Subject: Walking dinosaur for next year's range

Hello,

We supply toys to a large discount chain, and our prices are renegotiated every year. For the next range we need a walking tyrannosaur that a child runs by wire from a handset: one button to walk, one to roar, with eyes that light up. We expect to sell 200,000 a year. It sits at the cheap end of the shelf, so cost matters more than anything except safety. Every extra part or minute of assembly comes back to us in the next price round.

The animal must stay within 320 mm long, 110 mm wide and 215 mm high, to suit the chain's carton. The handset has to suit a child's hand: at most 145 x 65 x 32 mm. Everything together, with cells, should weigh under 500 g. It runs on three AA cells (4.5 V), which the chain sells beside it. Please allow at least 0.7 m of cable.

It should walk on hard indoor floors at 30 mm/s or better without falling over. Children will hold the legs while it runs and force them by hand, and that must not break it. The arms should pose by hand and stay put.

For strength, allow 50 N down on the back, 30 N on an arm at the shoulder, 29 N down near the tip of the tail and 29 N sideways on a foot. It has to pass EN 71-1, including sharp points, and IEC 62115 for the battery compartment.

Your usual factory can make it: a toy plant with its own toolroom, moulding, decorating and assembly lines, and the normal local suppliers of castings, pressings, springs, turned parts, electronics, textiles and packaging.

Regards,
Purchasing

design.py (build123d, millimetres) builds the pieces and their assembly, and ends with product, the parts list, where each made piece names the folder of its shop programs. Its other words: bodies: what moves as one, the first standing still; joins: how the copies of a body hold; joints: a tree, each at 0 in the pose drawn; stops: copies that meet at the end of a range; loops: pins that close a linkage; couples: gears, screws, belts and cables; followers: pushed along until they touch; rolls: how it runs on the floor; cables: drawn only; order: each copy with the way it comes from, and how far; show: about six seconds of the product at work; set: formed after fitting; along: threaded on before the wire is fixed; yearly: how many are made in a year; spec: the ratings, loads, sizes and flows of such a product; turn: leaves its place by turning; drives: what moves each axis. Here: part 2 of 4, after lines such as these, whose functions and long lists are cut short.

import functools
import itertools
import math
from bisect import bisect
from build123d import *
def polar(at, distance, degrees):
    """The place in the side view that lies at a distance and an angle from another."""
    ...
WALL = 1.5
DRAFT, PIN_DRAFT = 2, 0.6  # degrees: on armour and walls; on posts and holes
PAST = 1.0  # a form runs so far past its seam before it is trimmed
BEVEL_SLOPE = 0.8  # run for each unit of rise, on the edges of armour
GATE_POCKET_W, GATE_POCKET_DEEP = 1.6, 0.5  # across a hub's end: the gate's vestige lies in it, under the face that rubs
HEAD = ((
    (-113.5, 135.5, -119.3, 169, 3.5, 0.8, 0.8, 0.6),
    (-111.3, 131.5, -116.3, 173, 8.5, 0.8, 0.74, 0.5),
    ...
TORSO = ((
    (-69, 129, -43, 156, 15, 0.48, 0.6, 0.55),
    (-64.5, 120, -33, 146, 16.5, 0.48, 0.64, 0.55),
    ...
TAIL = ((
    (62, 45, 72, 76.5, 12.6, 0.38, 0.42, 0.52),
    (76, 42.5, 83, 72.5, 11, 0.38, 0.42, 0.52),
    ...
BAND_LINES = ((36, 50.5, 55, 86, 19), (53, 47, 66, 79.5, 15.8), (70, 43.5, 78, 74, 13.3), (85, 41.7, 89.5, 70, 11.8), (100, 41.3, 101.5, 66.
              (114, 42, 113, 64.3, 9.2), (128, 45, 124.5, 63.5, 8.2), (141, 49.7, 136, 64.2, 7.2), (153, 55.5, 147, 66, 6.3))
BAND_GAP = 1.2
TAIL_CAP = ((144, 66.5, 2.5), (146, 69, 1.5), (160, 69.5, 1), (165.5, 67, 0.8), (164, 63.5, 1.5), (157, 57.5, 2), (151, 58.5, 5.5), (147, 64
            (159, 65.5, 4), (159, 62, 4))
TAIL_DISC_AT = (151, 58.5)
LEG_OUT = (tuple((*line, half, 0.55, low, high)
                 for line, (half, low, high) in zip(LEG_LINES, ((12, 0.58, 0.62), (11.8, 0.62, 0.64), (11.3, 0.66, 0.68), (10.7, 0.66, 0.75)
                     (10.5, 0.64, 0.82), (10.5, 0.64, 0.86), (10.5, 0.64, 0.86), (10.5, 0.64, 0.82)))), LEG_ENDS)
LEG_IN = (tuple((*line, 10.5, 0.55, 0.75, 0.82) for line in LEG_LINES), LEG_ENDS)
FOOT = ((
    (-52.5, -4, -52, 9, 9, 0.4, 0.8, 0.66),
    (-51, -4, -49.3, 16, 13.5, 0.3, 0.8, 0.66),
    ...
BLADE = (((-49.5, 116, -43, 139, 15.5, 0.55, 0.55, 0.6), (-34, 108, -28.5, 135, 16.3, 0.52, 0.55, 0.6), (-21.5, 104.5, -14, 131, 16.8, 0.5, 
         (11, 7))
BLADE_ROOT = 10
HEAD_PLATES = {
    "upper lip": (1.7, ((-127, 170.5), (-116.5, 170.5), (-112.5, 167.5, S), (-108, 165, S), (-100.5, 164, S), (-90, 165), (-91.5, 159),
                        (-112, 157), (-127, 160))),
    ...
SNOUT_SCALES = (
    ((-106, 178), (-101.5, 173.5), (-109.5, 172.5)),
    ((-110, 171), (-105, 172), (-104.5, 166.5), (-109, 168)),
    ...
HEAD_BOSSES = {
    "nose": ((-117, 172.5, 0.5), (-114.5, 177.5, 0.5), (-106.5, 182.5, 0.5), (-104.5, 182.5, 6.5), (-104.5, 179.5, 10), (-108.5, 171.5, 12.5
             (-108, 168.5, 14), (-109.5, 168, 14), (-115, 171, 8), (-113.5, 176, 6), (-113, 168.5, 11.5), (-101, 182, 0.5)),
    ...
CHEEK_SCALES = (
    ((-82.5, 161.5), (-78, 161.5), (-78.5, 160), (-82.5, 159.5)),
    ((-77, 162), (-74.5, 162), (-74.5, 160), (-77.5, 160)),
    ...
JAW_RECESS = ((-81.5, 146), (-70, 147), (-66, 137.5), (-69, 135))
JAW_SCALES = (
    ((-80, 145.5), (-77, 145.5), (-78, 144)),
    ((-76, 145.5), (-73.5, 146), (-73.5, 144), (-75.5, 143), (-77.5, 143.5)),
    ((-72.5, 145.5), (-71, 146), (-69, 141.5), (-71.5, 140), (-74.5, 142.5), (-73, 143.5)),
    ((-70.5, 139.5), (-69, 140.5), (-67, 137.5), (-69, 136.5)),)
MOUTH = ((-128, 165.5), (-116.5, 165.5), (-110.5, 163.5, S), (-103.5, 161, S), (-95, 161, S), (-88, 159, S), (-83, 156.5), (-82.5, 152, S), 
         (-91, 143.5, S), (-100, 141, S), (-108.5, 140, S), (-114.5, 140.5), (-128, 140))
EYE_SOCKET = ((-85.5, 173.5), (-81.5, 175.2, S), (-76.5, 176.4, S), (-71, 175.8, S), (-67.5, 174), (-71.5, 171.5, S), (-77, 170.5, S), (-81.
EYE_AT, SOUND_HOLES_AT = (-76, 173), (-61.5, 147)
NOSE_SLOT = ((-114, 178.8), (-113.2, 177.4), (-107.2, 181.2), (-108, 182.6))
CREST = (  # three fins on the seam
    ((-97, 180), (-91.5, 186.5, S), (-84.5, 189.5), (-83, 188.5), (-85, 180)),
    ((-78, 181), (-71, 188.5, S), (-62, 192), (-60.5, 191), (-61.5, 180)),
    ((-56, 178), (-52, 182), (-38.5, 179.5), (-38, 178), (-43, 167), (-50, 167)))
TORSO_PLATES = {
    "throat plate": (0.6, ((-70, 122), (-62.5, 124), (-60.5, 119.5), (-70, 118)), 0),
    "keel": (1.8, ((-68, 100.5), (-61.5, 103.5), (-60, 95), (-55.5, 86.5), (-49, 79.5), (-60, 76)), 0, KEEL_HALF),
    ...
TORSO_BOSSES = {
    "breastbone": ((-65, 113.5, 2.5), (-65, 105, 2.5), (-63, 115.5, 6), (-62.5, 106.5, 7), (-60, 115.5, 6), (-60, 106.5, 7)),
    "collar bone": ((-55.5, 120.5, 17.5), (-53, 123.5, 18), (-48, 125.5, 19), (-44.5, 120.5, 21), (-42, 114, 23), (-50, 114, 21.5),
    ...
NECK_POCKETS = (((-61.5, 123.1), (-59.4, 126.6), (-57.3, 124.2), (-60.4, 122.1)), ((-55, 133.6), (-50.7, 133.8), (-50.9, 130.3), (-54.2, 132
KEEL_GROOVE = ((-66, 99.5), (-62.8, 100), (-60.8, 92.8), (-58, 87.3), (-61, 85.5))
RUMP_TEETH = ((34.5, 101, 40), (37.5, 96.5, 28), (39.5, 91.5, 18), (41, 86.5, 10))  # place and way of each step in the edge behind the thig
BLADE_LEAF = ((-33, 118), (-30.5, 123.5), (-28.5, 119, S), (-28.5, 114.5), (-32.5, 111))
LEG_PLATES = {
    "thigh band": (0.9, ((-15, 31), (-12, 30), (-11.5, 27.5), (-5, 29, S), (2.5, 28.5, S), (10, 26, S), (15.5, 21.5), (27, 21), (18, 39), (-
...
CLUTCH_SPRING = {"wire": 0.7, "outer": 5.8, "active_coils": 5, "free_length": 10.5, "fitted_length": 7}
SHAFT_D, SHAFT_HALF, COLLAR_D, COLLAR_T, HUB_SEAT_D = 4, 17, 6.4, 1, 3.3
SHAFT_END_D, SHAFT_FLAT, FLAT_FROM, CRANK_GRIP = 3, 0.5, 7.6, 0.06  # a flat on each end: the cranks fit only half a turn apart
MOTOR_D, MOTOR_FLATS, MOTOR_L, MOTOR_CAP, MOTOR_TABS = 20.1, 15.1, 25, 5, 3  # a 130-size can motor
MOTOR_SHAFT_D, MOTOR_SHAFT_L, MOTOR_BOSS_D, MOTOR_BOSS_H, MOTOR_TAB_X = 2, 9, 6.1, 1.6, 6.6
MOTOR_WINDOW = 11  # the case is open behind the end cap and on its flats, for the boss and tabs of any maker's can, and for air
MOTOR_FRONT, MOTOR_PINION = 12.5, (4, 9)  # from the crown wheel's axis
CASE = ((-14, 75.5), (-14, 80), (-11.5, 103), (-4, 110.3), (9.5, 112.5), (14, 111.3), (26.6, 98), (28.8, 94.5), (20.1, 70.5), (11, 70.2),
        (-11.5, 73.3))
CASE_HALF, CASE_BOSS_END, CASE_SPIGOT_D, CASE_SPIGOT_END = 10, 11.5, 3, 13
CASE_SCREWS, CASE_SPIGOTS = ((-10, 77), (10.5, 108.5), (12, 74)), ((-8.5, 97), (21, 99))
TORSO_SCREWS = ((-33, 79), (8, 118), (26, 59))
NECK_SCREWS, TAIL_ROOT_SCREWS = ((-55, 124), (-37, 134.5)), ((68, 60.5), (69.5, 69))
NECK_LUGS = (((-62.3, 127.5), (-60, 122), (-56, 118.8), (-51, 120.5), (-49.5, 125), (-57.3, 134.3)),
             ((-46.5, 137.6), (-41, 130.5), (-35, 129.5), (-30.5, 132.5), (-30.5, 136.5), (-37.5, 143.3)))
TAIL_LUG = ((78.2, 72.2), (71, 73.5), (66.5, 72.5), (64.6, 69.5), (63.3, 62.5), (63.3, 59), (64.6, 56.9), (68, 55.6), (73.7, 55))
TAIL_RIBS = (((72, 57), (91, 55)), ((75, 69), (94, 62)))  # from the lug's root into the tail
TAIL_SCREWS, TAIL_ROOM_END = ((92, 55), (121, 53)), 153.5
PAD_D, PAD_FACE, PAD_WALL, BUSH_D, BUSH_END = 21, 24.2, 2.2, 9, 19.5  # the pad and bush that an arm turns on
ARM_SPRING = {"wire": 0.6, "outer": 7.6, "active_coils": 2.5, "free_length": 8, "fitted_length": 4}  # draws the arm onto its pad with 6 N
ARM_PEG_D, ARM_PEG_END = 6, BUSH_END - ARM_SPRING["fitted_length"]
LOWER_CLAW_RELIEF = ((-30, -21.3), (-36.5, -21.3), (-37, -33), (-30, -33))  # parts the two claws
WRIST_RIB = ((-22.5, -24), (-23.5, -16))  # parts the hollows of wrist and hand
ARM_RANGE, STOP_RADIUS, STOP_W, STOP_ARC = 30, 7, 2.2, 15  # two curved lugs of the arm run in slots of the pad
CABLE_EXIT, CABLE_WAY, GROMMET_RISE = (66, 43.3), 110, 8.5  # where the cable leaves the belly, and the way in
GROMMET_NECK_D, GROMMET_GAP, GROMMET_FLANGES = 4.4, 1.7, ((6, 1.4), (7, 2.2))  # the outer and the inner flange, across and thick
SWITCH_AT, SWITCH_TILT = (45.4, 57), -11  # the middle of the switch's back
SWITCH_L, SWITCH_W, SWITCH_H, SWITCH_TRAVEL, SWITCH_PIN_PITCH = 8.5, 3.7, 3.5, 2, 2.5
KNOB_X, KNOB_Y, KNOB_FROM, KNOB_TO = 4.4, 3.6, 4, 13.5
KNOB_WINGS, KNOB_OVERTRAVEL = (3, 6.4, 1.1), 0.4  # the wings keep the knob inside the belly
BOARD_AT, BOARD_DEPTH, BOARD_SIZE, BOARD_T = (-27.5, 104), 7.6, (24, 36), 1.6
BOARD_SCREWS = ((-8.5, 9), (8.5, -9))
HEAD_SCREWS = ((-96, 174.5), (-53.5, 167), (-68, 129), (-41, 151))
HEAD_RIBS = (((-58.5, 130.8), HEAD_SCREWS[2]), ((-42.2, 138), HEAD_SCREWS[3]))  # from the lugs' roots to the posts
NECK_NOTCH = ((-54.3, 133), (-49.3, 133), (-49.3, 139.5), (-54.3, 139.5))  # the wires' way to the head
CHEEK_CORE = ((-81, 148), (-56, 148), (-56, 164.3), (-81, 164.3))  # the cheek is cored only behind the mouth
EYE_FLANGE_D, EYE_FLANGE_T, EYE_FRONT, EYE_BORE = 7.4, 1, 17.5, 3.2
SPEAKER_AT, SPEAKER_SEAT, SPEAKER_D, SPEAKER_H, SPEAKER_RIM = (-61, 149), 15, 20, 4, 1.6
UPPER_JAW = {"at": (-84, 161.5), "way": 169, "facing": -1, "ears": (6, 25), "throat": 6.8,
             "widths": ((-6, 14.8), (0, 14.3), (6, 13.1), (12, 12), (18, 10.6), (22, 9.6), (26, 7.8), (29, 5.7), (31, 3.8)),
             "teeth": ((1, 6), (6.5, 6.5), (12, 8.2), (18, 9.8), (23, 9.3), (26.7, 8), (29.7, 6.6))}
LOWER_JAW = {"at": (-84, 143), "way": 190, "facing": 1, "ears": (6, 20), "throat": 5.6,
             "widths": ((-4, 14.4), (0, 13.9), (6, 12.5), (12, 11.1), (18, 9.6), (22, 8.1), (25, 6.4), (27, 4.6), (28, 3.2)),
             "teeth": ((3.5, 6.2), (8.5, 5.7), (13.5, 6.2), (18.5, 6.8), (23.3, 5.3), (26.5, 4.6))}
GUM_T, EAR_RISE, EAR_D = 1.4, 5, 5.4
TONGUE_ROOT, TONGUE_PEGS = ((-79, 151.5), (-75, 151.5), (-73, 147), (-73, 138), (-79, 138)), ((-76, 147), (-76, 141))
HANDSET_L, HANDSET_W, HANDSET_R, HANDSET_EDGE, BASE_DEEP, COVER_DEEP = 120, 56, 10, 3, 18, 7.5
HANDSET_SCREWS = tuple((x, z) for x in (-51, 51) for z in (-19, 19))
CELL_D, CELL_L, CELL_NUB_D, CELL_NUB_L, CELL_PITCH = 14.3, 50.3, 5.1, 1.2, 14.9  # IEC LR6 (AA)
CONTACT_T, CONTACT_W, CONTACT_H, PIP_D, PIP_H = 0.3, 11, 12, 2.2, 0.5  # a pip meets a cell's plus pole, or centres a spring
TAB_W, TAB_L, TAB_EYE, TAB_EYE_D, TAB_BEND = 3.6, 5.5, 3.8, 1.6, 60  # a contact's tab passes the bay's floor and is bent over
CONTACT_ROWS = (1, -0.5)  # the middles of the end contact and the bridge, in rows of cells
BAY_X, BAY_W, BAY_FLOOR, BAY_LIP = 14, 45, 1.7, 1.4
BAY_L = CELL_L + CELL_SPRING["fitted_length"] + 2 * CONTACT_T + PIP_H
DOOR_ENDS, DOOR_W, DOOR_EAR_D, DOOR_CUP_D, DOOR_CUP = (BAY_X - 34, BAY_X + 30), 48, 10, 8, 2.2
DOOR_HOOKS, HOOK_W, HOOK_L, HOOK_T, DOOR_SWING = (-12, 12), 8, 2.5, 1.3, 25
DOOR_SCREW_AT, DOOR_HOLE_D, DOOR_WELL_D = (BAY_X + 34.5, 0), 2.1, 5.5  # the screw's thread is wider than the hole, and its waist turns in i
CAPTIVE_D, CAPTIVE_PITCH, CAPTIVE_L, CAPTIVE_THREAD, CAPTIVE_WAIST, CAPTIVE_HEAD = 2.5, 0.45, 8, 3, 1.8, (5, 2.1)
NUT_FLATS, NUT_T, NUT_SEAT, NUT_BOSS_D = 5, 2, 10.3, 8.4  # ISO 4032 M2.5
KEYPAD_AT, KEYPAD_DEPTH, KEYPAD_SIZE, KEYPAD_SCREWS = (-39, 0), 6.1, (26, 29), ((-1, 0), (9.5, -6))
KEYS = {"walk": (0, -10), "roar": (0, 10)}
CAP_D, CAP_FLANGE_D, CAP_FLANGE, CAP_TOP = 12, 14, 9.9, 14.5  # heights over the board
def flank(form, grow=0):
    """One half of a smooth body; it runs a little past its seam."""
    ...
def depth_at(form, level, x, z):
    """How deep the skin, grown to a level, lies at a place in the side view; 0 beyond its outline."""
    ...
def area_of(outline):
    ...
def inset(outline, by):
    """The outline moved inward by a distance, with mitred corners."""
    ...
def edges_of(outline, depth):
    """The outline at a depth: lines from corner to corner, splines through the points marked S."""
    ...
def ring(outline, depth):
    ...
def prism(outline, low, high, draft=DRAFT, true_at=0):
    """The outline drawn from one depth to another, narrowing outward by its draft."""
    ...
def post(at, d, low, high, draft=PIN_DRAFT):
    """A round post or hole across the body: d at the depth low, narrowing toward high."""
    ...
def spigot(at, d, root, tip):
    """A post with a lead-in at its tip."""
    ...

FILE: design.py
def lead_in(at, d, face, into=1):
    """The chamfer at the mouth of a hole that runs from a face into greater depth, or (-1) toward the seam."""
    return post(at, d + 2 * (LEAD + 0.1), face - into * 0.1, face + into * (LEAD + 0.2), 45)


def hexagon(at, flats):
    return [polar(at, flats / math.sqrt(3), 60 * k) for k in range(6)]


def column(form, outline, level, bevel, way=1):
    """A drafted column on the outline that narrows in a bevel where it passes the level; way -1 spreads outward, for a cutter."""
    edges, depth = edges_of(outline, 0), functools.partial(depth_at, form, level)
    inward = Vector(0, -math.copysign(1, area_of(outline)), 0)
    normal = lambda edge, t: inward.cross(edge % t)
    mitres = [(normal(a, 1) + normal(b, 0)) / max(1 + normal(a, 1).dot(normal(b, 0)), 0.2) for a, b in zip(edges[-1:] + edges, edges)]
    nodes, corners = [], []
    for edge, first, last in zip(edges, mitres, mitres[1:] + mitres):
        count = max(2, round(edge.length / 3))
        corners.append(len(nodes))
        nodes += [(edge @ t, normal(edge, t) + (edge % t) * (first.dot(edge % 0) * (1 - t) + last.dot(edge % 1) * t) if t else first)
                  for t in (k / count for k in range(count))]
    deep = [depth(p.X, p.Z) for p, _ in nodes]
    slope = [math.hypot(depth(p.X + 1, p.Z) - depth(p.X - 1, p.Z), depth(p.X, p.Z + 1) - depth(p.X, p.Z - 1)) / 2 if d > 3 else 9
             for (p, _), d in zip(nodes, deep)]
    flat = [min(max((2.2 - m) / 1.2, 0), 1) for m in slope]  # on a steep flank the draft alone shows as an edge
    under, over = (bevel + 0.4, 0.4)[::way]
    low, high = [d - under * (2 - f) for d, f in zip(deep, flat)], [d + over * (2 - f) for d, f in zip(deep, flat)]
    between = [(a + b) / 2 for (a, _), (b, _) in zip(nodes, nodes[len(nodes) // 2:])]
    floor, roof = min(low) - 2 - 2 * level, max(high + [depth(p.X, p.Z) for p in between]) + 2 + 2 * (way < 0)
    lean, mean, wires = math.tan(math.radians(DRAFT)), sum(deep) / len(deep), []
    for depths, spread in (([floor] * len(nodes), -under), (low, -under), (high, over), ([roof] * len(nodes), over)):
        points = [p + mitre * way * (spread * BEVEL_SLOPE * (0.05 + f) + (d - mean) * lean) - Vector(0, d, 0)
                  for (p, mitre), d, f in zip(nodes, depths, flat)] * 2
        wires.append([Edge.make_spline(points[a:b + 1], parameters=list(range(b - a + 1))) for a, b in zip(corners, (*corners[1:], len(nodes)))])
    walls = [Face.make_surface_from_curves(a, b) for lower, upper in zip(wires, wires[1:]) for a, b in zip(lower, upper)]
    return Solid(Shell([Face(Wire(wires[0])), *walls, Face(Wire(wires[-1]))]))


def plate(form, rise, outline, bevel=1.2, end=None):
    """Armour that follows the skin and stands proud of it, with a bevelled or a plain drafted edge; it may end square at a depth."""
    shield = flank(form, rise) & (column(form, outline, rise, min(rise, bevel)) if bevel else prism(outline, -2, 31, DRAFT / 2, 10))
    return shield.split(Plane.XZ.offset(end), Keep.BOTTOM) if end else shield


def dent(form, level, outline, bevel=0.6):
    """What is cut away to sink a panel to a level above the skin."""
    return column(form, outline, level, bevel, -1) - flank(form, level)


def scale_on(outline, depth_of, rise=0.5):
    """A small bevelled scale on a face whose depth is given by a function of x and z."""
    x0, z0 = (sum(v) / len(outline) for v in zip(*outline))
    at = depth_of(x0, z0)
    dx, dz = depth_of(x0 + 0.5, z0) - depth_of(x0 - 0.5, z0), depth_of(x0, z0 + 0.5) - depth_of(x0, z0 - 0.5)
    corners = lambda up, size: [((u := x0 + (x - x0) * size), -(at + up + dx * (u - x0) + dz * ((v := z0 + (z - z0) * size) - z0)), v) for x, z in outline]
    bevel = 0.7 / max(math.hypot(x - x0, z - z0) for x, z in outline)
    return Solid.make_loft([Wire.make_polygon(corners(up, size)) for up, size in ((-1.2, 1 + bevel / 2), (-0.25, 1 + bevel / 3), (rise, 1 - bevel * 0.7))],
                           ruled=True)


@functools.cache
def gem(corners, root=-0.5):
    """A faceted boss through its corners (x, z, depth), drafted down to the depth root."""
    spread = [(math.cos(a) * math.tan(math.radians(1.5 * DRAFT)), math.sin(a) * math.tan(math.radians(1.5 * DRAFT))) for a in (0.3, 1.9, 3.4, 5)]
    feet = [(x + dx * (depth - root), -root, z + dz * (depth - root)) for x, z, depth in corners for dx, dz in spread]
    return ConvexPolyhedron([(x, -depth, z) for x, z, depth in corners] + feet, mode=Mode.PRIVATE).solid()


def cored(solid, wall=WALL):
    """The room inside a faceted boss, open at its root."""
    room = solid
    for face in solid.faces().sort_by(SortBy.AREA, reverse=True):
        if face.normal_at().Y < 0.99 and face.area > 1:
            room = room.split(Plane(face).offset(-wall), Keep.BOTTOM)
    return Pos(0, 0.1, 0) * room


def depth_on(solid):
    """The depth of a solid's face, as a function of x and z."""
    return lambda x, z: max(-point.Y for point, _ in solid.find_intersection_points(Axis((x, 0, z), (0, -1, 0))))


def bevelled(outline, low, high, bevel):
    """A drafted block on the outline with a bevel round its face."""
    lean = math.tan(math.radians(DRAFT)) * (high - bevel - low)
    return Solid.make_loft([ring(inset(outline, -lean), low), ring(outline, high - bevel), ring(inset(outline, bevel), high)], ruled=True)


def button(at, d, low, high, edge):
    """A round stud with a softened edge."""
    stud = post(at, d, low, high, DRAFT)
    return stud.fillet(edge, [stud.edges().filter_by(GeomType.CIRCLE).sort_by(Axis.Y)[0]])


# ---------------------------------------------------------------- skins: the outer body of each shell, before it is hollowed


def armour(form, plates):
    return [plate(form, *size) for size in plates.values()]


def band(k):
    """One faceted band of the tail's armour, a little thicker at its front."""
    corners = []
    for (x0, z0, x1, z1, half), shift, swell in ((BAND_LINES[k], BAND_GAP, 0.4), (BAND_LINES[k + 1], -BAND_GAP, -0.2)):
        for up, out in ((-0.04, 0.28), (0.33, 1), (0.68, 0.88), (0.75, 0.62)):
            corners.append((x0 + (x1 - x0) * up + shift * (0.5 + out * half / 16), z0 + (z1 - z0) * up - swell * (up < 0), out * half + swell))
    return gem(tuple(corners))


def tail_ring(form, k):
    """The ring over the tail's back at the front of a band."""
    x0, z0, x1, z1, _ = BAND_LINES[k]
    return plate(form, 0.9, [(x0 + (x1 - x0) * up + along, z0 + (z1 - z0) * up) for up, along in ((0.6, 1.8), (0.6, 6), (1.3, 6), (1.3, 1.8))], 0)


def head_side(gap=0):
    """What lies on the head's side of the neck joint."""
    return inset((*NECK_JOINT, (-26, 200), (-135, 200), (-135, 110)), gap)


def tail_side(gap=0):
    return inset((*TAIL_JOINT, (175, 80), (175, 38)), gap)


def eye_socket(grow=0):
    """The almond hollow round the eye; its floor slants with the side of the head."""
    floor = Plane((EYE_AT[0], grow - EYE_FLOOR, EYE_AT[1]), z_dir=(-EYE_SLANT, -1, 0))
    return prism(inset(EYE_SOCKET, -grow), 8, 26, -DRAFT, EYE_FLOOR).split(floor, Keep.TOP)


@functools.cache
def head_skin():
    bosses = {name: gem(corners) for name, corners in HEAD_BOSSES.items()}
    with BuildPart() as skin:
        add(flank(HEAD))
        add(armour(HEAD, HEAD_PLATES))
        add(dent(HEAD, 1.4, JAW_RECESS), mode=Mode.SUBTRACT)
        add([scale_on(one, functools.partial(depth_at, HEAD, level)) for level, scales in ((0, SNOUT_SCALES), (1.4, JAW_SCALES)) for one in scales])
        add(list(bosses.values()))
        add([scale_on(one, depth_on(bosses["cheek"])) for one in CHEEK_SCALES])
        add([bevelled(fin, -0.7, FIN_HALF, 0.7) for fin in CREST])
        add(prism(head_side(), -2, 30), mode=Mode.INTERSECT)
        add(prism(MOUTH, -2, 30, -DRAFT, 10), mode=Mode.SUBTRACT)
        add(eye_socket(), mode=Mode.SUBTRACT)
        add(post(EYE_AT, EYE_D + 0.3, 19, EYE_SEAT - 0.5), mode=Mode.SUBTRACT)
        add([prism(lug, -0.6, LUG) for lug in NECK_LUGS])
    return skin.part


@functools.cache
def torso_skin():
    with BuildPart() as skin:
        add(flank(TORSO))
        add(armour(TORSO, TORSO_PLATES))
        add([prism(pocket, 5, 22, -DRAFT, 14) - flank(TORSO, 0.2) for pocket in NECK_POCKETS], mode=Mode.SUBTRACT)
        add([gem(tuple((x, z, depth_at(TORSO, 1.8, x, z)) for x, z in box(at, way, -1.5, 1.5, 2.2))) for *at, way in RUMP_TEETH])
        add(Pos(0, -BLADE_ROOT) * flank(BLADE).fuse(plate(BLADE, 0.7, BLADE_LEAF)))
        add([gem(corners) for corners in TORSO_BOSSES.values()])
        add([band(0), band(1), tail_ring(TORSO, 0), tail_ring(TORSO, 1)])
        add(prism(HIP_ARCH, HIP_FLOOR, 32, -DRAFT, 24), mode=Mode.SUBTRACT)
        add(post(SHOULDER, SHOULDER_D + 3, 32, PAD_FACE, 5), mode=Mode.SUBTRACT)
        add(post(SHOULDER, PAD_D + 1, 8, PAD_FACE, DRAFT))
    return skin.part


@functools.cache
def tail_skin():
    with BuildPart() as skin:
        add(flank(TAIL))
        add([band(k) for k in range(2, 8)] + [tail_ring(TAIL, k) for k in range(2, 8)])
        add(gem(TAIL_CAP, -0.7))
        add(button(TAIL_DISC_AT, 7, -0.3, 6.8, 0.5))
        add(button(TAIL_DISC_AT, 3.5, 5, 7.4, 0.4))
        add(prism(tail_side(), -2, 30), mode=Mode.INTERSECT)
        add(prism(TAIL_LUG, -0.6, LUG))
    return skin.part


@functools.cache
def leg_skin(form):
    """The outer side carries all the armour; the inner one only what lies below the belly."""
    outer, deep = form is LEG_OUT, form[0][-1][4]
    hidden = () if outer else ("thigh band", "thigh front", "cap border", "hip cap", "thigh plate", "thigh keel", "cap stud",
                               "upper calf spike", "lower calf spike")
    with BuildPart() as skin:
        add(flank(form))
        add(armour(form, {name: size for name, size in LEG_PLATES.items() if name not in hidden}))
        add([gem(corners) for name, corners in LEG_BOSSES.items() if name not in hidden])
        if not outer:
            add([gem(corners) for corners in INNER_SPIKES])
        add(bevelled(KNEE_SPIKE, -0.7, 3, 0.7))
        for at, d in LEG_DISCS:
            add(button(at, d if outer else d - INNER_DISCS_LESS, -0.3, deep + DISC_RISE, 0.7))
            add(button(at, 6.4, deep, deep + 2.4, 0.8))
    return skin.part


@functools.cache
def foot_skin():
    with BuildPart() as skin:
        add(flank(FOOT))
        add(armour(FOOT, FOOT_PLATES))
        add(dent(FOOT, 0.4, FOOT_PANEL), mode=Mode.SUBTRACT)
        add(plate(FOOT, 0.9, inset(FOOT_PANEL, 1.2), 0.4))
        add([gem(corners) for corners in FOOT_BOSSES.values()])
        add(bevelled(SPUR, -0.7, 3, 0.7))
        add(prism(FOOT_SIDE, -2, 22, 1), mode=Mode.INTERSECT)
        add(prism(ANKLE_BLADE, -0.6, BLADE_HALF))
    return skin.part


def dome(d, high, base):
    """A dome that rises outward from the plane of the arm's inner face."""
    with BuildPart(mode=Mode.PRIVATE) as cap:
        with BuildSketch(Plane.XY):
            with BuildLine():
                rim = Bezier((d / 2, -base), (d / 2 - 0.5, -high * 0.65), (d * 0.3, -high), (0, -high))
                Polyline(rim @ 1, (0, -base), rim @ 0)
            make_face()
        revolve(axis=Axis.Y)
    return cap.part.solid().rotate(Axis.Y, -50)


@functools.cache
def arm_skin():
    with BuildPart() as skin:
        add(dome(SHOULDER_D, SHOULDER_DOME, -0.8))
        add([gem(corners) for corners in ARM_BOSSES.values()])
        add([bevelled(SHOULDER_TAB, 11, 13.8, 0.4), bevelled(SHOULDER_STEP, 11, 13.4, 0.4)])
        add(scale_on(FOREARM_PLATE, depth_on(gem(ARM_BOSSES["forearm"])), 0.8))
        add(button(ELBOW_AT, 9.4, -0.3, 11.3, 0.6))
        add(button(ELBOW_AT, 4.8, 10, 12.2, 0.5))
        add(bevelled(UPPER_CLAW, -0.6, 4.3, 0.7))
        add(bevelled(LOWER_CLAW, -0.4, 9.5, 0.7))
        add(prism(CLAW_JOINT, 9, 10, -10 * DRAFT, 9.5), mode=Mode.SUBTRACT)
    return skin.part


# ---------------------------------------------------------------- shells


class Half:
    """A shell in the making. The cavity forms its skin, with studs on it and wells in it; the core clears its rooms, between ribs
    and through openings; spigots stand beyond the seam, and pilots are the blind holes in them."""

    def __init__(self, skin, *rooms):
        self.skin, self.rooms = skin, list(rooms)
        self.studs, self.wells, self.ribs, self.openings, self.spigots, self.pilots = [], [], [], [], [], []

    def pillar(self, at, d, low, draft=PIN_DRAFT):
        self.ribs.append(post(at, d, low, DEEP, -draft))

    def floor(self, at, low):
        """How deep a pilot hole runs: to the wall, or as far as its pin may."""
        under_skin = min(depth_on(self.skin)(*polar(at, PILOT_D * out, a)) for out in (0.55, 1) for a in range(20, 380, 60)) - 1.1
        return min(under_skin, low + 10 * PILOT_D)

    def screw(self, at, takes_head, gap=0, reach=SPIGOT_L):
        """This shell's share of a screw joint; a gap leaves room for a lug between the posts."""
        if takes_head:
            self.pillar(at, TUBE_D, gap or -0.5)
            self.openings += [post(at, SPIGOT_D + SNUG, gap - 0.8, gap + reach), lead_in(at, SPIGOT_D + SNUG, gap),
                              post(at, SCREW_HOLE_D, gap, gap + reach + SEAT + 0.5, 0)]
            self.wells.append(post(at, WELL_D, gap + reach + SEAT, DEEP, -PIN_DRAFT))
        else:
            self.pillar(at, PILLAR_D, gap or -0.5)
            self.spigots.append(spigot(at, SPIGOT_D, gap + 0.5, -gap - reach))
            self.pilots.append(post(at, PILOT_D, -gap - reach, self.floor(at, -gap - reach)))

    def rib(self, start, end, low=-0.5, thick=RIB):
        way = math.degrees(math.atan2(end[1] - start[1], end[0] - start[0]))
        self.ribs.append(prism(box(start, way, 0, math.dist(start, end), thick), low, DEEP, -PIN_DRAFT, low))

    def peg(self, at, socket, gap=0, grips=False, long=PEG_L):
        """This shell's share of a peg and its socket; one that grips has six flats."""
        self.pillar(at, PEG_POST_D, gap or -0.5)
        if socket and grips:
            self.openings += [prism(hexagon(at, PEG_D - GRIP), gap - 0.8, gap + long + 0.3, PIN_DRAFT, gap), lead_in(at, PEG_D, gap)]
        elif socket:
            self.openings += [post(at, PEG_D + SNUG, gap - 0.8, gap + long + 0.3, 0), lead_in(at, PEG_D + SNUG, gap)]
        else:
            self.spigots.append(spigot(at, PEG_D, gap + 0.5, -gap - long))

    def lug_hole(self, at):
        """A hole in a lug that lies between two posts of the torso."""
        self.openings.append(post(at, SPIGOT_D + PLAY, -0.8, LUG + 1, 0))
        self.wells.append(lead_in(at, SPIGOT_D + PLAY, LUG, -1))

    def standoff(self, at, low):
        self.pillar(at, PILLAR_D - 0.6, low)
        self.openings.append(post(at, PILOT_D, low - 0.5, self.floor(at, low)))

    @functools.cached_property
    def body(self):
        with BuildPart() as body:
            add(self.skin)
            if self.studs:
                add(self.studs)
            if self.wells:
                add(self.wells, mode=Mode.SUBTRACT)
        return body.part

    @functools.cached_property
    def hollow(self):
        with BuildPart() as hollow:
            add(self.rooms)
            add(self.ribs, mode=Mode.SUBTRACT)
            if self.openings:
                add(self.openings)
        return hollow.part

    def piece(self, side=LEFT):
        with BuildPart() as shell:
            add(self.body)
            add(self.hollow, mode=Mode.SUBTRACT)
            add(Solid.make_box(400, 5, 400, Plane((-200, 0, -150))), mode=Mode.SUBTRACT)
            if self.spigots:
                add(self.spigots)
            if self.pilots:
                add(self.pilots, mode=Mode.SUBTRACT)
            if side == RIGHT:
                mirror(about=Plane.XZ, mode=Mode.REPLACE)
        return shell.part


def box(at, way, start, end, width):
    """A rectangle in the side view that runs from start to end along a way."""
    return [polar(polar(at, along, way), aside * width / 2, way + 90) for along, aside in ((start, -1), (end, -1), (end, 1), (start, 1))]


def on_seam(at, way):
    """A plane on the seam whose z runs along a way in the side view, and whose y is the product's."""
    c, s = polar((0, 0), 1, way)
    return Plane((at[0], 0, at[1]), x_dir=(s, 0, -c), z_dir=(c, 0, s))


def bore(at, way, start, end, d):
    """A round passage that lies in the seam."""
    return Solid.make_cylinder(d / 2, end - start, on_seam(at, way).offset(start))


def slot(path, width, low, high, draft=PIN_DRAFT):
    """A slot with round ends along a line or an arc of the side view."""
    with BuildPart() as cutter:
        with BuildSketch(Plane.XZ.offset(low)):
            SlotArc(path, width)
        extrude(amount=high - low, taper=draft)
    return cutter.part


def arc(at, radius, first, last):
    return Edge.make_three_point_arc(*(polar(at, radius, a) for a in (first, (first + last) / 2, last)))


def jaw_plane(jaw):
    """A row of teeth has its x forward and its z toward the tips."""
    c, s = polar((0, 0), 1, jaw["way"])
    return Plane((jaw["at"][0], 0, jaw["at"][1]), x_dir=(c, 0, s), z_dir=(s * jaw["facing"], 0, -c * jaw["facing"]))


@functools.cache
def head_half(side):
    half = Half(head_skin(), flank(HEAD, -WALL), *(cored(gem(HEAD_BOSSES[name]), wall)
                                                   for name, wall in (("nose", 2), ("nose bridge", 2), ("brow", WALL), ("lower lid", 2))))
    half.rooms.append(cored(gem(HEAD_BOSSES["cheek"])) & prism(CHEEK_CORE, -2, 30))
    half.ribs += [prism(inset((*NECK_JOINT, (-20, 100)), -WALL), -2, 30, -DRAFT), eye_socket(WALL)]
    half.pillar(EYE_AT, EYE_FLANGE_D + 0.6, EYE_SEAT)
    for at in HEAD_SCREWS:
        half.screw(at, side == RIGHT)
    ears = [jaw_plane(jaw).from_local_coords((along, 0, -EAR_RISE)) for jaw in (UPPER_JAW, LOWER_JAW) for along in jaw["ears"]]
    for at in [(ear.X, ear.Z) for ear in ears] + list(TONGUE_PEGS):
        half.peg(at, side == RIGHT, LUG + SNUG / 2)
    for ends in HEAD_RIBS:
        half.rib(*ends)
    half.openings += [prism(NOSE_SLOT, -0.8, 1.5), prism(NECK_NOTCH, -0.8, 1.6), post(EYE_AT, EYE_FLANGE_D + 0.5, -0.8, EYE_SEAT)]
    for at in NECK_SCREWS:
        half.lug_hole(at)
    if side == LEFT:
        half.ribs.append(post(SPEAKER_AT, SPEAKER_D + 2 * RIB, SPEAKER_SEAT - 1.5, DEEP, -DRAFT))
        half.openings += [post(SPEAKER_AT, SPEAKER_D + 2 * SNUG, SPEAKER_SEAT - 2, SPEAKER_SEAT), lead_in(SPEAKER_AT, SPEAKER_D + 2 * SNUG, SPEAKER_SEAT - 1.5),
                          post(SPEAKER_AT, SPEAKER_D - 2 * SPEAKER_RIM, SPEAKER_SEAT - 1, SPEAKER_SEAT + 3.5, 10)]
        for at in [SOUND_HOLES_AT] + [polar(SOUND_HOLES_AT, SOUND_HOLE_RING, 22.5 + 45 * k) for k in range(8)]:
            face = depth_on(half.skin)(*at)
            half.openings.append(post(at, SOUND_HOLE_D + SNUG, SPEAKER_SEAT, 26))
            half.wells.append(post(at, 2 * SOUND_HOLE_D, face + 0.8, face - 0.8, 30))
    return half


def board_plane():
    """The sound board's underside; its parts face the seam."""
    return Plane((BOARD_AT[0], -BOARD_DEPTH, BOARD_AT[1]), x_dir=(-1, 0, 0), z_dir=(0, 1, 0))

@functools.cache
def torso_half(side):
    link_face, switch_way = LEG_Y - LINK_DEPTH, SWITCH_TILT - 90
    half = Half(torso_skin(), flank(TORSO, -WALL), Pos(0, -BLADE_ROOT) * flank(BLADE, -WALL))
    half.rooms += [cored(gem(TORSO_BOSSES[name])) for name in ("hip spike", "rump fin")]
    half.rooms.append(post(SHOULDER, PAD_D + 1 - 2 * WALL, 8, PAD_FACE - PAD_WALL, DRAFT))
    half.ribs.append(prism(inset(HIP_ARCH, -WALL), HIP_FLOOR - WALL, DEEP, -DRAFT, 24))
    half.openings += [prism(head_side(-JOINT_GAP), -2, 30), prism(tail_side(-JOINT_GAP), -2, 30), prism(KEEL_GROOVE, -0.6, 2)]
    for at in TORSO_SCREWS:
        half.screw(at, side == RIGHT)
    for at in (*NECK_SCREWS, *TAIL_ROOT_SCREWS):
        half.screw(at, side == RIGHT, LUG)
    # hip post, link post and the crank's window
    half.studs += [post(HIP, HIP_HUB_D, HIP_SHOULDER, 8, -PIN_DRAFT), spigot(HIP, HIP_POST_D, HIP_SHOULDER - 0.5, HIP_POST_END)]
    half.studs += [post(LINK_AT, LINK_POST_D, link_face - LINK_T - END_PLAY, 6, -PIN_DRAFT),
                   spigot(LINK_AT, LINK_JOURNAL_D, link_face - LINK_T - 0.5, link_face + END_PLAY)]
    for at, d, pilot, end in ((HIP, HIP_HUB_D, HIP_PILOT_D, HIP_POST_END), (LINK_AT, LINK_POST_D, PILOT_D, link_face + END_PLAY)):
        half.pillar(at, d + 0.4, HIP_RIB_DEPTH)
        half.openings.append(post(at, d - 2.2 * WALL, 0, HIP_CORE_END))
        half.wells.append(post(at, pilot, end + 0.1, HIP_CORE_END - 0.5))
    half.pillar(CRANK_AT, CRANK_D + 1.7 + 2 * RIB, HIP_RIB_DEPTH, DRAFT)
    for ends in ((LINK_AT, polar(HIP, 26, 0)), *((CRANK_AT, at) for at in (HIP, LINK_AT, *CASE_SPIGOTS))):
        half.rib(*ends, HIP_RIB_DEPTH)
    half.openings.append(post(CRANK_AT, CRANK_D + 1.7, HIP_RIB_DEPTH - 0.5, HIP_FLOOR + 1, DRAFT))
    for at in CASE_SPIGOTS:
        half.pillar(at, PILLAR_D, CASE_HALF)
        half.openings += [post(at, CASE_SPIGOT_D + SNUG, CASE_HALF - 0.5, HIP_FLOOR - WALL - 0.2), lead_in(at, CASE_SPIGOT_D + SNUG, CASE_HALF)]
    # shoulder bush, and the slots that stop the arm
    half.pillar(SHOULDER, BUSH_D, BUSH_END)
    half.wells += [post(SHOULDER, ARM_PEG_D + PLAY, PAD_FACE + 0.5, BUSH_END - 0.5), lead_in(SHOULDER, ARM_PEG_D + PLAY, PAD_FACE, -1)]
    reach = STOP_ARC + ARM_RANGE - math.degrees(PLAY / 2 / STOP_RADIUS)
    half.openings += [slot(arc(SHOULDER, STOP_RADIUS, way - reach, way + reach), STOP_W + PLAY, PAD_FACE - PAD_WALL - 0.5, PAD_FACE + 1, 0) for way in (0, 180)]
    # the switch's cradle and the cable's anchor
    half.ribs += [prism(box(polar(SWITCH_AT, end * (SWITCH_L / 2 + SNUG), SWITCH_TILT), switch_way, -RIB, 9, 2.2), -0.5, DEEP, -PIN_DRAFT) for end in (-1, 1)]
    pocket = box(SWITCH_AT, switch_way, -SNUG / 2, SWITCH_H + SNUG / 2, SWITCH_L + SNUG)
    half.openings += [prism(pocket, -0.8, (SWITCH_W + SNUG) / 2, 0), prism(pocket, -0.1, LEAD + 0.2, 45, LEAD),
                      prism(box(SWITCH_AT, switch_way, SWITCH_H - 1, KNOB_TO + 2, KNOB_X + SWITCH_TRAVEL + 2 * KNOB_OVERTRAVEL), -0.7,
                            (KNOB_Y + PLAY) / 2 + 0.1, 0)]
    half.ribs.append(prism(box(CABLE_EXIT, CABLE_WAY, GROMMET_RISE - WALL / 2, GROMMET_RISE + WALL / 2, 9), -0.5, DEEP, -PIN_DRAFT))
    half.openings += [bore(CABLE_EXIT, CABLE_WAY, -4, GROMMET_RISE - 2, GROMMET_NECK_D - SNUG),
                      bore(CABLE_EXIT, CABLE_WAY, GROMMET_RISE - 1.5, GROMMET_RISE + 1.5, GROMMET_NECK_D)]
    if side == LEFT:
        for hole in (board_plane().from_local_coords(at) for at in BOARD_SCREWS):
            half.standoff((hole.X, hole.Z), BOARD_DEPTH)
    return half


@functools.cache
def tail_half(side):
    half = Half(tail_skin(), flank(TAIL, -WALL))
    half.ribs.append(prism(inset((*TAIL_JOINT, (50, 80), (50, 38)), -WALL), -2, 30, -DRAFT))
    half.ribs.append(prism(box((TAIL_ROOM_END, TAIL_DISC_AT[1]), 0, 0, 15, 30), -2, 30, -DRAFT))
    for at in TAIL_SCREWS:
        half.screw(at, side == RIGHT)
    for ends in TAIL_RIBS:
        half.rib(*ends)
    for at in TAIL_ROOT_SCREWS:
        half.lug_hole(at)
    return half


@functools.cache
def leg_half(form):
    inner = form is LEG_IN
    half = Half(leg_skin(form), flank(form, -WALL), cored(gem(LEG_BOSSES["knee block"])))
    half.rooms += [post(at, d - inner * INNER_DISCS_LESS - 2 * WALL, -0.9, form[0][-1][4] + DISC_RISE - WALL, DRAFT) for at, d in LEG_DISCS]
    half.screw(ANKLE, inner, BLADE_HALF + END_PLAY, ANKLE_SPIGOT_L)
    for at in LEG_PEGS:
        half.peg(at, inner, grips=True, long=LEG_PEG_L)
    half.openings.append(prism(ANKLE_SLOT, -2, BLADE_HALF + 0.3))
    if inner:
        hub_end = LEG_Y - HIP_POST_END + END_PLAY
        track = Edge.make_line(*(polar((0, 0), CRANK_RISE + way * (THROW + END_PLAY), 90 + SWING) for way in (-1, 1)))
        half.pillar((0, 0), HIP_HUB_D + 0.4, hub_end)
        for end in LEG_RIBS:
            half.rib((0, 0), end, hub_end + 0.1, LEG_RIB)
        half.rib(polar(ANKLE, 8, SWING + 90), ANKLE, BLADE_HALF + 0.5, LEG_RIB - 0.3)
        for z in LEG_CROSS_RIBS:
            half.rib((-24, z), (z * ANKLE[0] / ANKLE[1], z), LINK_DEPTH + LINK_T + END_PLAY)
        half.ribs.append(slot(track, CRANK_PIN_D + 2 * WALL, LEG_Y - CRANK_PIN_END, 14, -PIN_DRAFT))
        half.wells.append(post((0, 0), HIP_POST_D + CLOSE, LEG_Y - HIP_SHOULDER + 0.5, hub_end - 0.5))
        half.openings += [slot(track, CRANK_PIN_D + PLAY + 0.15, hub_end, 14),
                          slot(arc((0, 0), LINK_SPAN, 179, 181.5 + 2 * SWING), LINK_EYE_D + 0.8, hub_end, 14)]
    return half


@functools.cache
def foot_half(inner):
    half = Half(foot_skin(), flank(FOOT, -WALL) & prism(inset([(min(max(x, FOOT_ROOM[0]), FOOT_ROOM[1]), *rest) for x, *rest in FOOT_SIDE], WALL), -2, 22, 1))
    for at in FOOT_SCREWS:
        half.screw(at, inner)
    if inner:
        half.studs.append(button(FOOT_SCREWS[0], TUBE_D - 0.2, 10, depth_on(half.skin)(*FOOT_SCREWS[0]) + 0.9, 0.5))
    half.openings.append(prism(CLAW_GROOVE, -0.8, 1))
    for at in BLADE_PEGS:
        half.peg(at, inner, grips=True)
    for x in FOOT_BULKHEADS:
        half.rib((x, 0), (x, ANKLE_Z))
    for at in (TOE_ROLLER, HEEL_ROLLER, PAWL_AT):
        half.pillar(at, PIN_BOSS_D, ROLLER_HALF + END_PLAY)
        half.openings += [post(at, PIN_D + SNUG, ROLLER_HALF - 0.2, PIN_L / 2 + END_PLAY), lead_in(at, PIN_D + SNUG, ROLLER_HALF + END_PLAY)]
    for at in (TOE_ROLLER, HEEL_ROLLER):
        half.ribs.append(prism(box(at, -90, 0, ROLLER_D / 2, PIN_BOSS_D - 1.6), ROLLER_HALF + END_PLAY, DEEP, -PIN_DRAFT))
        half.openings.append(prism(box(at, -90, 1, ROLLER_D, ROLLER_D + 0.4), -2, ROLLER_HALF - 0.1))
    # the ankle's spigot enters the blade from outside, the link's pin from inside
    for x, d, root, enters in ((0, SPIGOT_D, BLADE_HALF + END_PLAY + 0.5, not inner), (-LINK_SPAN, LINK_PIN_D, LINK_DEPTH, inner)):
        if enters:
            half.wells += [post((x, ANKLE_Z), d + CLOSE, root, -root), lead_in((x, ANKLE_Z), d + CLOSE, BLADE_HALF, -1)]
        else:
            half.openings.append(post((x, ANKLE_Z), d + CLOSE, -root, root))
    return half


@functools.cache
def arm_half():
    """The arm is one shell, open toward the body."""
    peg_end = SHOULDER_Y - ARM_PEG_END
    half = Half(arm_skin(), dome(SHOULDER_D - 2 * WALL, SHOULDER_DOME - WALL, -1.2), *(cored(gem(ARM_BOSSES[name])) for name in ("forearm", "wrist", "hand")))
    half.rooms.append(cored(gem(ARM_BOSSES["shoulder frame"])) & post((0, 0), 2 * STOP_RADIUS, -1, DEEP))
    half.rooms += [post(ELBOW_AT, 9.4 - 2 * WALL, -1.1, 11.3 - WALL, DRAFT), prism(LOWER_CLAW_RELIEF, -1.3, 5.1)]
    half.pillar((0, 0), ARM_PEG_D + 1.6, -0.5)
    half.rib(*WRIST_RIB)
    half.ribs.append(post((0, 0), 2 * STOP_RADIUS + STOP_W + 0.2, -0.5, DEEP, -PIN_DRAFT) - post((0, 0), 2 * STOP_RADIUS - STOP_W - 0.2, -1, DEEP + 1))
    half.spigots += [post((0, 0), ARM_PEG_D + 1.5, 0.5, PAD_FACE - SHOULDER_Y), spigot((0, 0), ARM_PEG_D, 0, -peg_end)]
    half.spigots += [slot(arc((0, 0), STOP_RADIUS, way - STOP_ARC, way + STOP_ARC), STOP_W, PAD_FACE - PAD_WALL - SHOULDER_Y, 0.5, 0) for way in (0, 180)]
    half.pilots.append(post((0, 0), PILOT_D, -peg_end, SHOULDER_DOME - WALL))
    return half


@functools.cache
def case_half(side):
    can_end, flat = MOTOR_FRONT + MOTOR_L + END_PLAY, MOTOR_FLATS / 2
    sleeve = lambda grow: bore(CROWN_AT, MOTOR_WAY, 0, 50, MOTOR_D + 2 * grow) & prism(box(CROWN_AT, MOTOR_WAY, MOTOR_FRONT - grow, can_end + grow, 30),
                                                                                     -PAST, flat + grow, PIN_DRAFT, flat)
    half = Half(prism(CASE, -0.7, CASE_HALF, 1), prism(inset(CASE, WALL), -1.2, CASE_HALF - WALL, 1))
    half.studs += [sleeve(WALL + SNUG / 2)] + [spigot(at, CASE_SPIGOT_D, CASE_HALF - 1, CASE_SPIGOT_END) for at in CASE_SPIGOTS]
    half.openings += [sleeve(SNUG / 2), bore(CROWN_AT, MOTOR_WAY, MOTOR_FRONT - 3, MOTOR_FRONT + 1, MOTOR_BOSS_D + SNUG),
                      prism(box(CROWN_AT, MOTOR_WAY, can_end - 1, can_end + 3, 2 * MOTOR_TAB_X + 2), -1.3, MOTOR_WINDOW / 2),
                      prism(box(CROWN_AT, MOTOR_WAY, can_end - MOTOR_CAP - 1, can_end + SNUG / 2, MOTOR_WINDOW), 0, CASE_HALF, PIN_DRAFT, flat)]
    for at in CASE_SCREWS:
        half.screw(at, side == RIGHT)
    for at, hub in ((THIRD_AT, THIRD_HUB), (SECOND_AT, SECOND_HUB), (CROWN_AT, CROWN_HUB)):
        face = (hub[1] if side == LEFT else -hub[0]) + END_PLAY
        half.pillar(at, PIN_D + 2 * RIB, face)
        half.studs.append(post(at, PIN_D + 2 * WALL, CASE_HALF - 1, CASE_BOSS_END))
        half.openings += [post(at, PIN_D + 0.02, PIN_L / 2 + END_PLAY, face - 0.2, -PIN_DRAFT), lead_in(at, PIN_D + SNUG, face)]
    # the crank's bearing; the cranks' necks bear on its outer end
    half.pillar(CRANK_AT, JOURNAL_D + 2 * RIB, GEAR_HUB_END + END_PLAY)
    half.studs.append(post(CRANK_AT, JOURNAL_D + CLOSE + 2 * WALL, CASE_HALF - 1, JOURNAL[1] - END_PLAY))
    half.wells += [post(CRANK_AT, JOURNAL_D + CLOSE, JOURNAL[1], GEAR_HUB_END), lead_in(CRANK_AT, JOURNAL_D + CLOSE, JOURNAL[1] - END_PLAY, -1)]
    return half


def tub(deep, less=0):
    """The handset's rounded form, from its seam to a depth; less takes a wall off it."""
    with BuildPart() as form:
        with BuildSketch(Plane.XZ.offset(-PAST - less / 10)):
            RectangleRounded(HANDSET_L - 2 * less, HANDSET_W - 2 * less, HANDSET_R - less)
        extrude(amount=deep - less + PAST + less / 10, taper=DRAFT)
        fillet(form.faces().sort_by(Axis.Y)[0].edges(), HANDSET_EDGE - less)
    return form.part


def door_blank(grow, low, high):
    """The cell door's outline, with an ear for its screw."""
    with BuildPart() as blank:
        with BuildSketch(Plane.XZ.offset(low)):
            with Locations((sum(DOOR_ENDS) / 2, 0)):
                RectangleRounded(DOOR_ENDS[1] - DOOR_ENDS[0] + 2 * grow, DOOR_W + 2 * grow, 2 + grow)
            with Locations((DOOR_ENDS[1], 0)):
                SlotCenterToCenter(2 * (DOOR_SCREW_AT[0] - DOOR_ENDS[1]), DOOR_EAR_D + 2 * grow)
        extrude(amount=high - low)
    return blank.part


def bay_outline():
    """The cell bay, with a T-slot for each contact: a bridge and a single one at either end."""
    wall, lip, slit = BAY_L / 2, BAY_L / 2 - BAY_LIP, BAY_L / 2 - CONTACT_T - 0.15
    end = [(lip, -BAY_W / 2)]
    for first, last in ((-CELL_PITCH, 0), (CELL_PITCH, CELL_PITCH)):
        low, high = first - CONTACT_W / 2, last + CONTACT_W / 2
        end += [(lip, low + 0.8), (slit, low + 0.8), (slit, low), (wall, low), (wall, high), (slit, high), (slit, high - 0.8), (lip, high - 0.8)]
    end.append((lip, BAY_W / 2))
    return [(BAY_X + way * x, way * z) for way in (1, -1) for x, z in end]


def keypad_plane():
    return Plane((KEYPAD_AT[0], -KEYPAD_DEPTH, KEYPAD_AT[1]), x_dir=(1, 0, 0), z_dir=(0, 1, 0))


@functools.cache
def handset_half(base):
    deep = BASE_DEEP if base else COVER_DEEP
    half = Half(tub(deep), tub(deep, WALL))
    for at in HANDSET_SCREWS:
        half.screw(at, base)
    half.openings.append(bore((-HANDSET_L / 2, 0), 0, -1, 3, GROMMET_NECK_D))
    if not base:
        half.openings += [post((key.X, key.Z), CAP_D + 0.5, deep - 2 * WALL, deep + 1)
                          for key in (keypad_plane().from_local_coords(at) for at in KEYS.values())]
        # a hollow post keeps the door's nut in its pocket
        reach = NUT_T + END_PLAY - NUT_SEAT
        half.pillar(DOOR_SCREW_AT, NUT_FLATS, -0.5)
        half.spigots.append(spigot(DOOR_SCREW_AT, NUT_FLATS - SNUG, 0.5, reach))
        half.pilots.append(post(DOOR_SCREW_AT, CAPTIVE_D + 0.3, reach, deep - WALL))
        return half
    half.wells += [prism(bay_outline(), BAY_FLOOR, deep, -PIN_DRAFT, BAY_FLOOR), door_blank(PLAY / 2, deep - WALL, deep + 1)]
    half.ribs += [prism(box((BAY_X, 0), 0, -BAY_L / 2 - WALL, BAY_L / 2 + WALL, BAY_W + 2 * WALL), BAY_FLOOR - WALL, DEEP, -PIN_DRAFT),
                  door_blank(RIB, deep - 2 * WALL, deep)]
    # the seat of the door's ear, the nut's pocket under it, and the windows for its hooks
    cup, mouth = deep - WALL - DOOR_CUP, NUT_SEAT - NUT_T - 1
    half.wells += [post(DOOR_SCREW_AT, DOOR_CUP_D + 0.4, deep, cup), post(DOOR_SCREW_AT, CAPTIVE_D + 0.5, cup + 0.1, NUT_SEAT - 0.1)]
    half.pillar(DOOR_SCREW_AT, DOOR_CUP_D + 2 * WALL, cup - WALL)
    half.pillar(DOOR_SCREW_AT, NUT_BOSS_D, mouth)
    pocket = hexagon(DOOR_SCREW_AT, NUT_FLATS + SNUG)
    half.openings += [prism(pocket, mouth - 0.5, NUT_SEAT, PIN_DRAFT, NUT_SEAT), prism(pocket, mouth - 0.1, mouth + LEAD + 0.2, 45, mouth + LEAD)]
    half.openings += [prism(box((DOOR_ENDS[0], z), 0, -HOOK_L - 0.7, HOOK_L + 1.2, HOOK_W + 0.6), deep - 3 * WALL, deep - WALL + SNUG, DRAFT, deep - WALL)
                      for z in DOOR_HOOKS]
    for way in (-1, 1):
        half.wells += [prism(box((BAY_X + way * BAY_L / 2, way * row * CELL_PITCH), 90 + 90 * way, 0, 0.9, TAB_W + 0.4), BAY_FLOOR - WALL - 0.1, BAY_FLOOR + 1,
                             0) for row in CONTACT_ROWS]
    for hole in (keypad_plane().from_local_coords(at) for at in KEYPAD_SCREWS):
        half.standoff((hole.X, hole.Z), KEYPAD_DEPTH)
    return half


def make_head_left():
    return head_half(LEFT).piece()


def make_head_right():
    return head_half(RIGHT).piece(RIGHT)


def make_torso_left():
    return torso_half(LEFT).piece()


def make_torso_right():
    return torso_half(RIGHT).piece(RIGHT)


def make_tail_left():
    return tail_half(LEFT).piece()


def make_tail_right():
    return tail_half(RIGHT).piece(RIGHT)


def make_left_leg_outer():
    return leg_half(LEG_OUT).piece()


def make_left_leg_inner():
    return leg_half(LEG_IN).piece(RIGHT)


def make_right_leg_outer():
    return leg_half(LEG_OUT).piece(RIGHT)


def make_right_leg_inner():
    return leg_half(LEG_IN).piece()


def make_left_foot_outer():
    return foot_half(OUTER).piece()


def make_left_foot_inner():
    return foot_half(INNER).piece(RIGHT)


def make_right_foot_outer():
    return foot_half(OUTER).piece(RIGHT)


def make_right_foot_inner():
    return foot_half(INNER).piece()


def make_left_arm():
    return arm_half().piece()


def make_right_arm():
    return arm_half().piece(RIGHT)


def make_gearbox_left():
    return case_half(LEFT).piece()


def make_gearbox_right():
    return case_half(RIGHT).piece(RIGHT)


def make_handset_base():
    return handset_half(BASE).piece()


def make_handset_cover():
    return handset_half(COVER).piece(RIGHT)


# ---------------------------------------------------------------- drive
# Gears and cranks are built along z, which is the depth: z = 0 lies in the middle of the gearbox.
UP = (Align.CENTER, Align.CENTER, Align.MIN)
DOWN = (Align.CENTER, Align.CENTER, Align.MAX)


def tapered(d, low, high, draft=PIN_DRAFT, mode=Mode.ADD):
    """Adds or cuts a round feature along z: d at low, narrowing toward high."""
    with Locations(Plane((0, 0, low), z_dir=(0, 0, high - low))):
        Cone(d / 2, d / 2 - abs(high - low) * math.tan(math.radians(draft)), abs(high - low), align=UP, mode=mode)


def eased(d, face, into):
    """Cuts the lead-in of a bore that runs along z from a face, upward (1) or downward (-1)."""
    tapered(d + 2 * LEAD, face, face + into * (LEAD + 0.2), 45, Mode.SUBTRACT)


def gate_pocket(d, face):
    """Cuts the gate's pocket across the +x side of an upper end face, d across."""
    with Locations((0, 0, face)):
        Box(d / 2, GATE_POCKET_W, GATE_POCKET_DEEP, align=(Align.MIN, Align.CENTER, Align.MAX), mode=Mode.SUBTRACT)


def half_tooth(teeth, shift, radius, module=MODULE):
    """Half the angle, in radians, that an involute tooth takes up at a radius."""
    pressure, pitch = math.radians(PRESSURE_ANGLE), module * teeth / 2
    involute = lambda r: math.tan(a := math.acos(min(pitch * math.cos(pressure) / r, 1))) - a
    return (math.pi / 2 + 2 * shift * math.tan(pressure) - THINNING / module) / teeth + involute(pitch) - involute(radius)


def toothed(teeth, shift, low, high, module=MODULE, longer=0, deeper=0):
    """A spur wheel between two depths, with a tooth on +x."""
    pitch = module * teeth / 2
    root, tip = pitch - module * (1.25 - shift) - deeper, pitch + module * (1 + shift) + longer - THINNING * (shift > 0)
    start = max(pitch * math.cos(math.radians(PRESSURE_ANGLE)), root)
    with BuildPart() as wheel:
        with BuildSketch(Plane.XY.offset(low)):
            with BuildLine():
                for k in range(teeth):
                    at = lambda r, side, tooth=k: polar((0, 0), r, 360 * tooth / teeth + side * math.degrees(half_tooth(teeth, shift, r, module)))
                    for side in (-1, 1):
                        ThreePointArc(at(start, side), at((start + tip) / 2, side), at(tip, side))
                        if start > root:
                            Line(at(root, side), at(start, side))
                    Line(at(tip, -1), at(tip, 1))
                    Line(at(root, 1), at(root, -1, k + 1))
            make_face()
        extrude(amount=high - low)
    return wheel.part


def compound_gear(teeth, wheel, pinion, hub):
    with BuildPart() as gear:
        with Locations((0, 0, hub[0])):
            Cylinder(GEAR_HUB_D / 2, hub[1] - hub[0], align=UP)
        add(toothed(teeth, -SHIFT, *wheel))
        add(pinion)
        Hole(GEAR_BORE / 2)
        eased(GEAR_BORE, hub[0], 1)
    return gear.part


def make_second_gear():
    return compound_gear(SECOND_TEETH, SECOND_WHEEL, toothed(PINION_TEETH, SHIFT, *SECOND_PINION), SECOND_HUB)


def make_third_gear():
    return compound_gear(THIRD_TEETH, THIRD_WHEEL, toothed(LAST_TEETH, SHIFT, *THIRD_PINION, LAST_MODULE, deeper=LAST_DEPTH), THIRD_HUB)


def crown_tooth():
    """A face tooth: at each radius it is the rack that rolls on the motor's pinion there."""
    with BuildPart() as tooth:
        for radius in CROWN_RADII:
            rolling = radius * MOTOR_TEETH / CROWN_TEETH
            lean = math.tan(math.acos(MODULE * MOTOR_TEETH / 2 * math.cos(math.radians(PRESSURE_ANGLE)) / rolling))
            half = lambda depth: rolling * (math.pi / MOTOR_TEETH - half_tooth(MOTOR_TEETH, SHIFT, rolling)) - CROWN_BACKLASH / 2 + (depth - rolling) * lean
            with BuildSketch(Plane.YZ.offset(radius)):
                Polygon(*((side * half(depth), depth) for side, depth in ((-1, CROWN_TIP), (1, CROWN_TIP), (1, CROWN_ROOT), (-1, CROWN_ROOT))), align=None)
        loft(ruled=True)
    return tooth.part


def make_crown_gear():
    with BuildPart() as gear:
        with Locations((0, 0, CROWN_ROOT)):
            Cylinder(CROWN_RADII[1] + 0.1, CROWN_BACK - CROWN_ROOT, align=UP)
        tooth = crown_tooth()
        with PolarLocations(0, CROWN_TEETH):
            add(tooth)
        add(toothed(PINION_TEETH, SHIFT, CROWN_BACK, CROWN_HUB[1]))
        tapered(GEAR_HUB_D, CROWN_ROOT, CROWN_HUB[0])
        Hole(GEAR_BORE / 2)
        eased(GEAR_BORE, CROWN_HUB[0], 1)
        gate_pocket(2 * CROWN_RADII[1], CROWN_HUB[1])
    return gear.part


def make_motor_pinion():
    """The motor's shaft bites into the flats of its six-sided bore, which spares the hub the strain of a round one."""
    with BuildPart() as pinion:
        add(toothed(MOTOR_TEETH, SHIFT, 0, MOTOR_PINION[1] - MOTOR_PINION[0]))
        with BuildSketch():
            RegularPolygon((MOTOR_SHAFT_D - GRIP) / 2, 6, major_radius=False, rotation=30)
        extrude(amount=MOTOR_PINION[1] - MOTOR_PINION[0], mode=Mode.SUBTRACT)
        eased(MOTOR_SHAFT_D, 0, 1)
    return pinion.part


def ridges(longer=0):
    """The clutch's ridges, or their grooves; they widen with the radius, so that their flanks bear all along as they climb."""
    foot, mean = RIDGE_TOP / 2 + RIDGE_H / math.tan(math.radians(RIDGE_FLANK)), sum(RIDGE_RADII) / 2
    section = ((-foot, 0), (foot, 0), (RIDGE_TOP / 2, RIDGE_H), (-RIDGE_TOP / 2, RIDGE_H))
    with BuildPart() as ridge:
        for radius in (RIDGE_RADII[0] - longer, RIDGE_RADII[1] + longer):
            with BuildSketch(Plane.YZ.offset(radius)):
                Polygon(*((y * radius / mean, OUTPUT_WHEEL[0] + z) for y, z in section), align=None)
        loft(ruled=True)
    return [Rot(0, 0, 360 * k / CLUTCH_RIDGES) * ridge.part for k in range(CLUTCH_RIDGES)]


def make_output_gear():
    with BuildPart() as gear:
        add(toothed(OUTPUT_TEETH, -SHIFT, *OUTPUT_WHEEL, LAST_MODULE, longer=LAST_DEPTH))
        add(ridges(END_PLAY), mode=Mode.SUBTRACT)
        Hole(OUTPUT_BORE / 2)
        eased(OUTPUT_BORE, OUTPUT_WHEEL[1], -1)
    return gear.part


def make_clutch_hub():
    """It is pressed over the knurl up to the shaft's shoulder, which sets the spring's length."""
    with BuildPart() as hub:
        with Locations((0, 0, OUTPUT_WHEEL[0])):
            Cylinder(CLUTCH_D / 2, CLUTCH_T, align=DOWN)
            Cylinder(CLUTCH_SLEEVE_D / 2, GEAR_HUB_END + OUTPUT_WHEEL[0], align=DOWN)
        add(ridges())
        Hole((HUB_SEAT_D - GRIP) / 2)
    return hub.part


def shaft_profile():
    """The crank shaft's outline as (radius, depth): one end, the hub's seat and shoulder, the output gear's journal, the spring's collar, the other end."""
    end, seat, journal, collar = SHAFT_END_D / 2, HUB_SEAT_D / 2, SHAFT_D / 2, GEAR_HUB_END - COLLAR_T
    return [(0, -SHAFT_HALF), (end - LEAD, -SHAFT_HALF), (end, LEAD - SHAFT_HALF), (end, -GEAR_HUB_END), (seat, LEAD - GEAR_HUB_END),
            (seat, OUTPUT_WHEEL[0]), (journal, OUTPUT_WHEEL[0]), (journal, collar), (COLLAR_D / 2, collar), (COLLAR_D / 2, GEAR_HUB_END),
            (end, GEAR_HUB_END), (end, SHAFT_HALF - LEAD), (end - LEAD, SHAFT_HALF), (0, SHAFT_HALF)]


def make_crank_shaft():
    with BuildPart() as shaft:
        with BuildSketch(Plane.XZ):
            Polygon(*shaft_profile(), align=None)
        revolve(axis=Axis.Z)
        for way, align in ((1, UP), (-1, DOWN)):
            with Locations((0, SHAFT_END_D / 2, way * FLAT_FROM)):
                Box(SHAFT_END_D, 2 * SHAFT_FLAT, SHAFT_HALF, align=align, mode=Mode.SUBTRACT)
    return shaft.part


def make_crank():
    with BuildPart() as crank:
        with Locations((0, 0, CRANK_FACE)):
            Cylinder(CRANK_D / 2, CRANK_T, align=DOWN)
        tapered(CRANK_NECK_D, CRANK_FACE - CRANK_T, JOURNAL[1])
        tapered(JOURNAL_D, JOURNAL[1], JOURNAL[0])
        with Locations((THROW, 0)):
            tapered(CRANK_PIN_D, CRANK_FACE, CRANK_PIN_END)
            chamfer(crank.faces().sort_by(Axis.Z)[-1].edges(), 0.4)
            tapered(CRANK_PIN_D - 2 * WALL, CRANK_PIN_END, CRANK_FACE, mode=Mode.SUBTRACT)
        with BuildSketch(Plane.XY.offset(SHAFT_HALF)):
            Circle((SHAFT_END_D - CRANK_GRIP) / 2)
            with Locations((0, (CRANK_GRIP - SHAFT_END_D) / 2)):
                Rectangle(SHAFT_END_D, 2 * SHAFT_FLAT, mode=Mode.SUBTRACT)
        extrude(amount=-SHAFT_HALF, mode=Mode.SUBTRACT)
        chamfer(crank.faces().sort_by(Axis.Z)[0].edges(), LEAD)
    return crank.part


def coil(spring):
    with BuildPart() as tube:
        Cylinder(spring["outer"] / 2, spring["fitted_length"], align=UP)
        Hole(spring["outer"] / 2 - spring["wire"])
    return tube.part


def make_clutch_spring():
    return coil(CLUTCH_SPRING)


def make_shoulder_spring():
    return coil(ARM_SPRING)
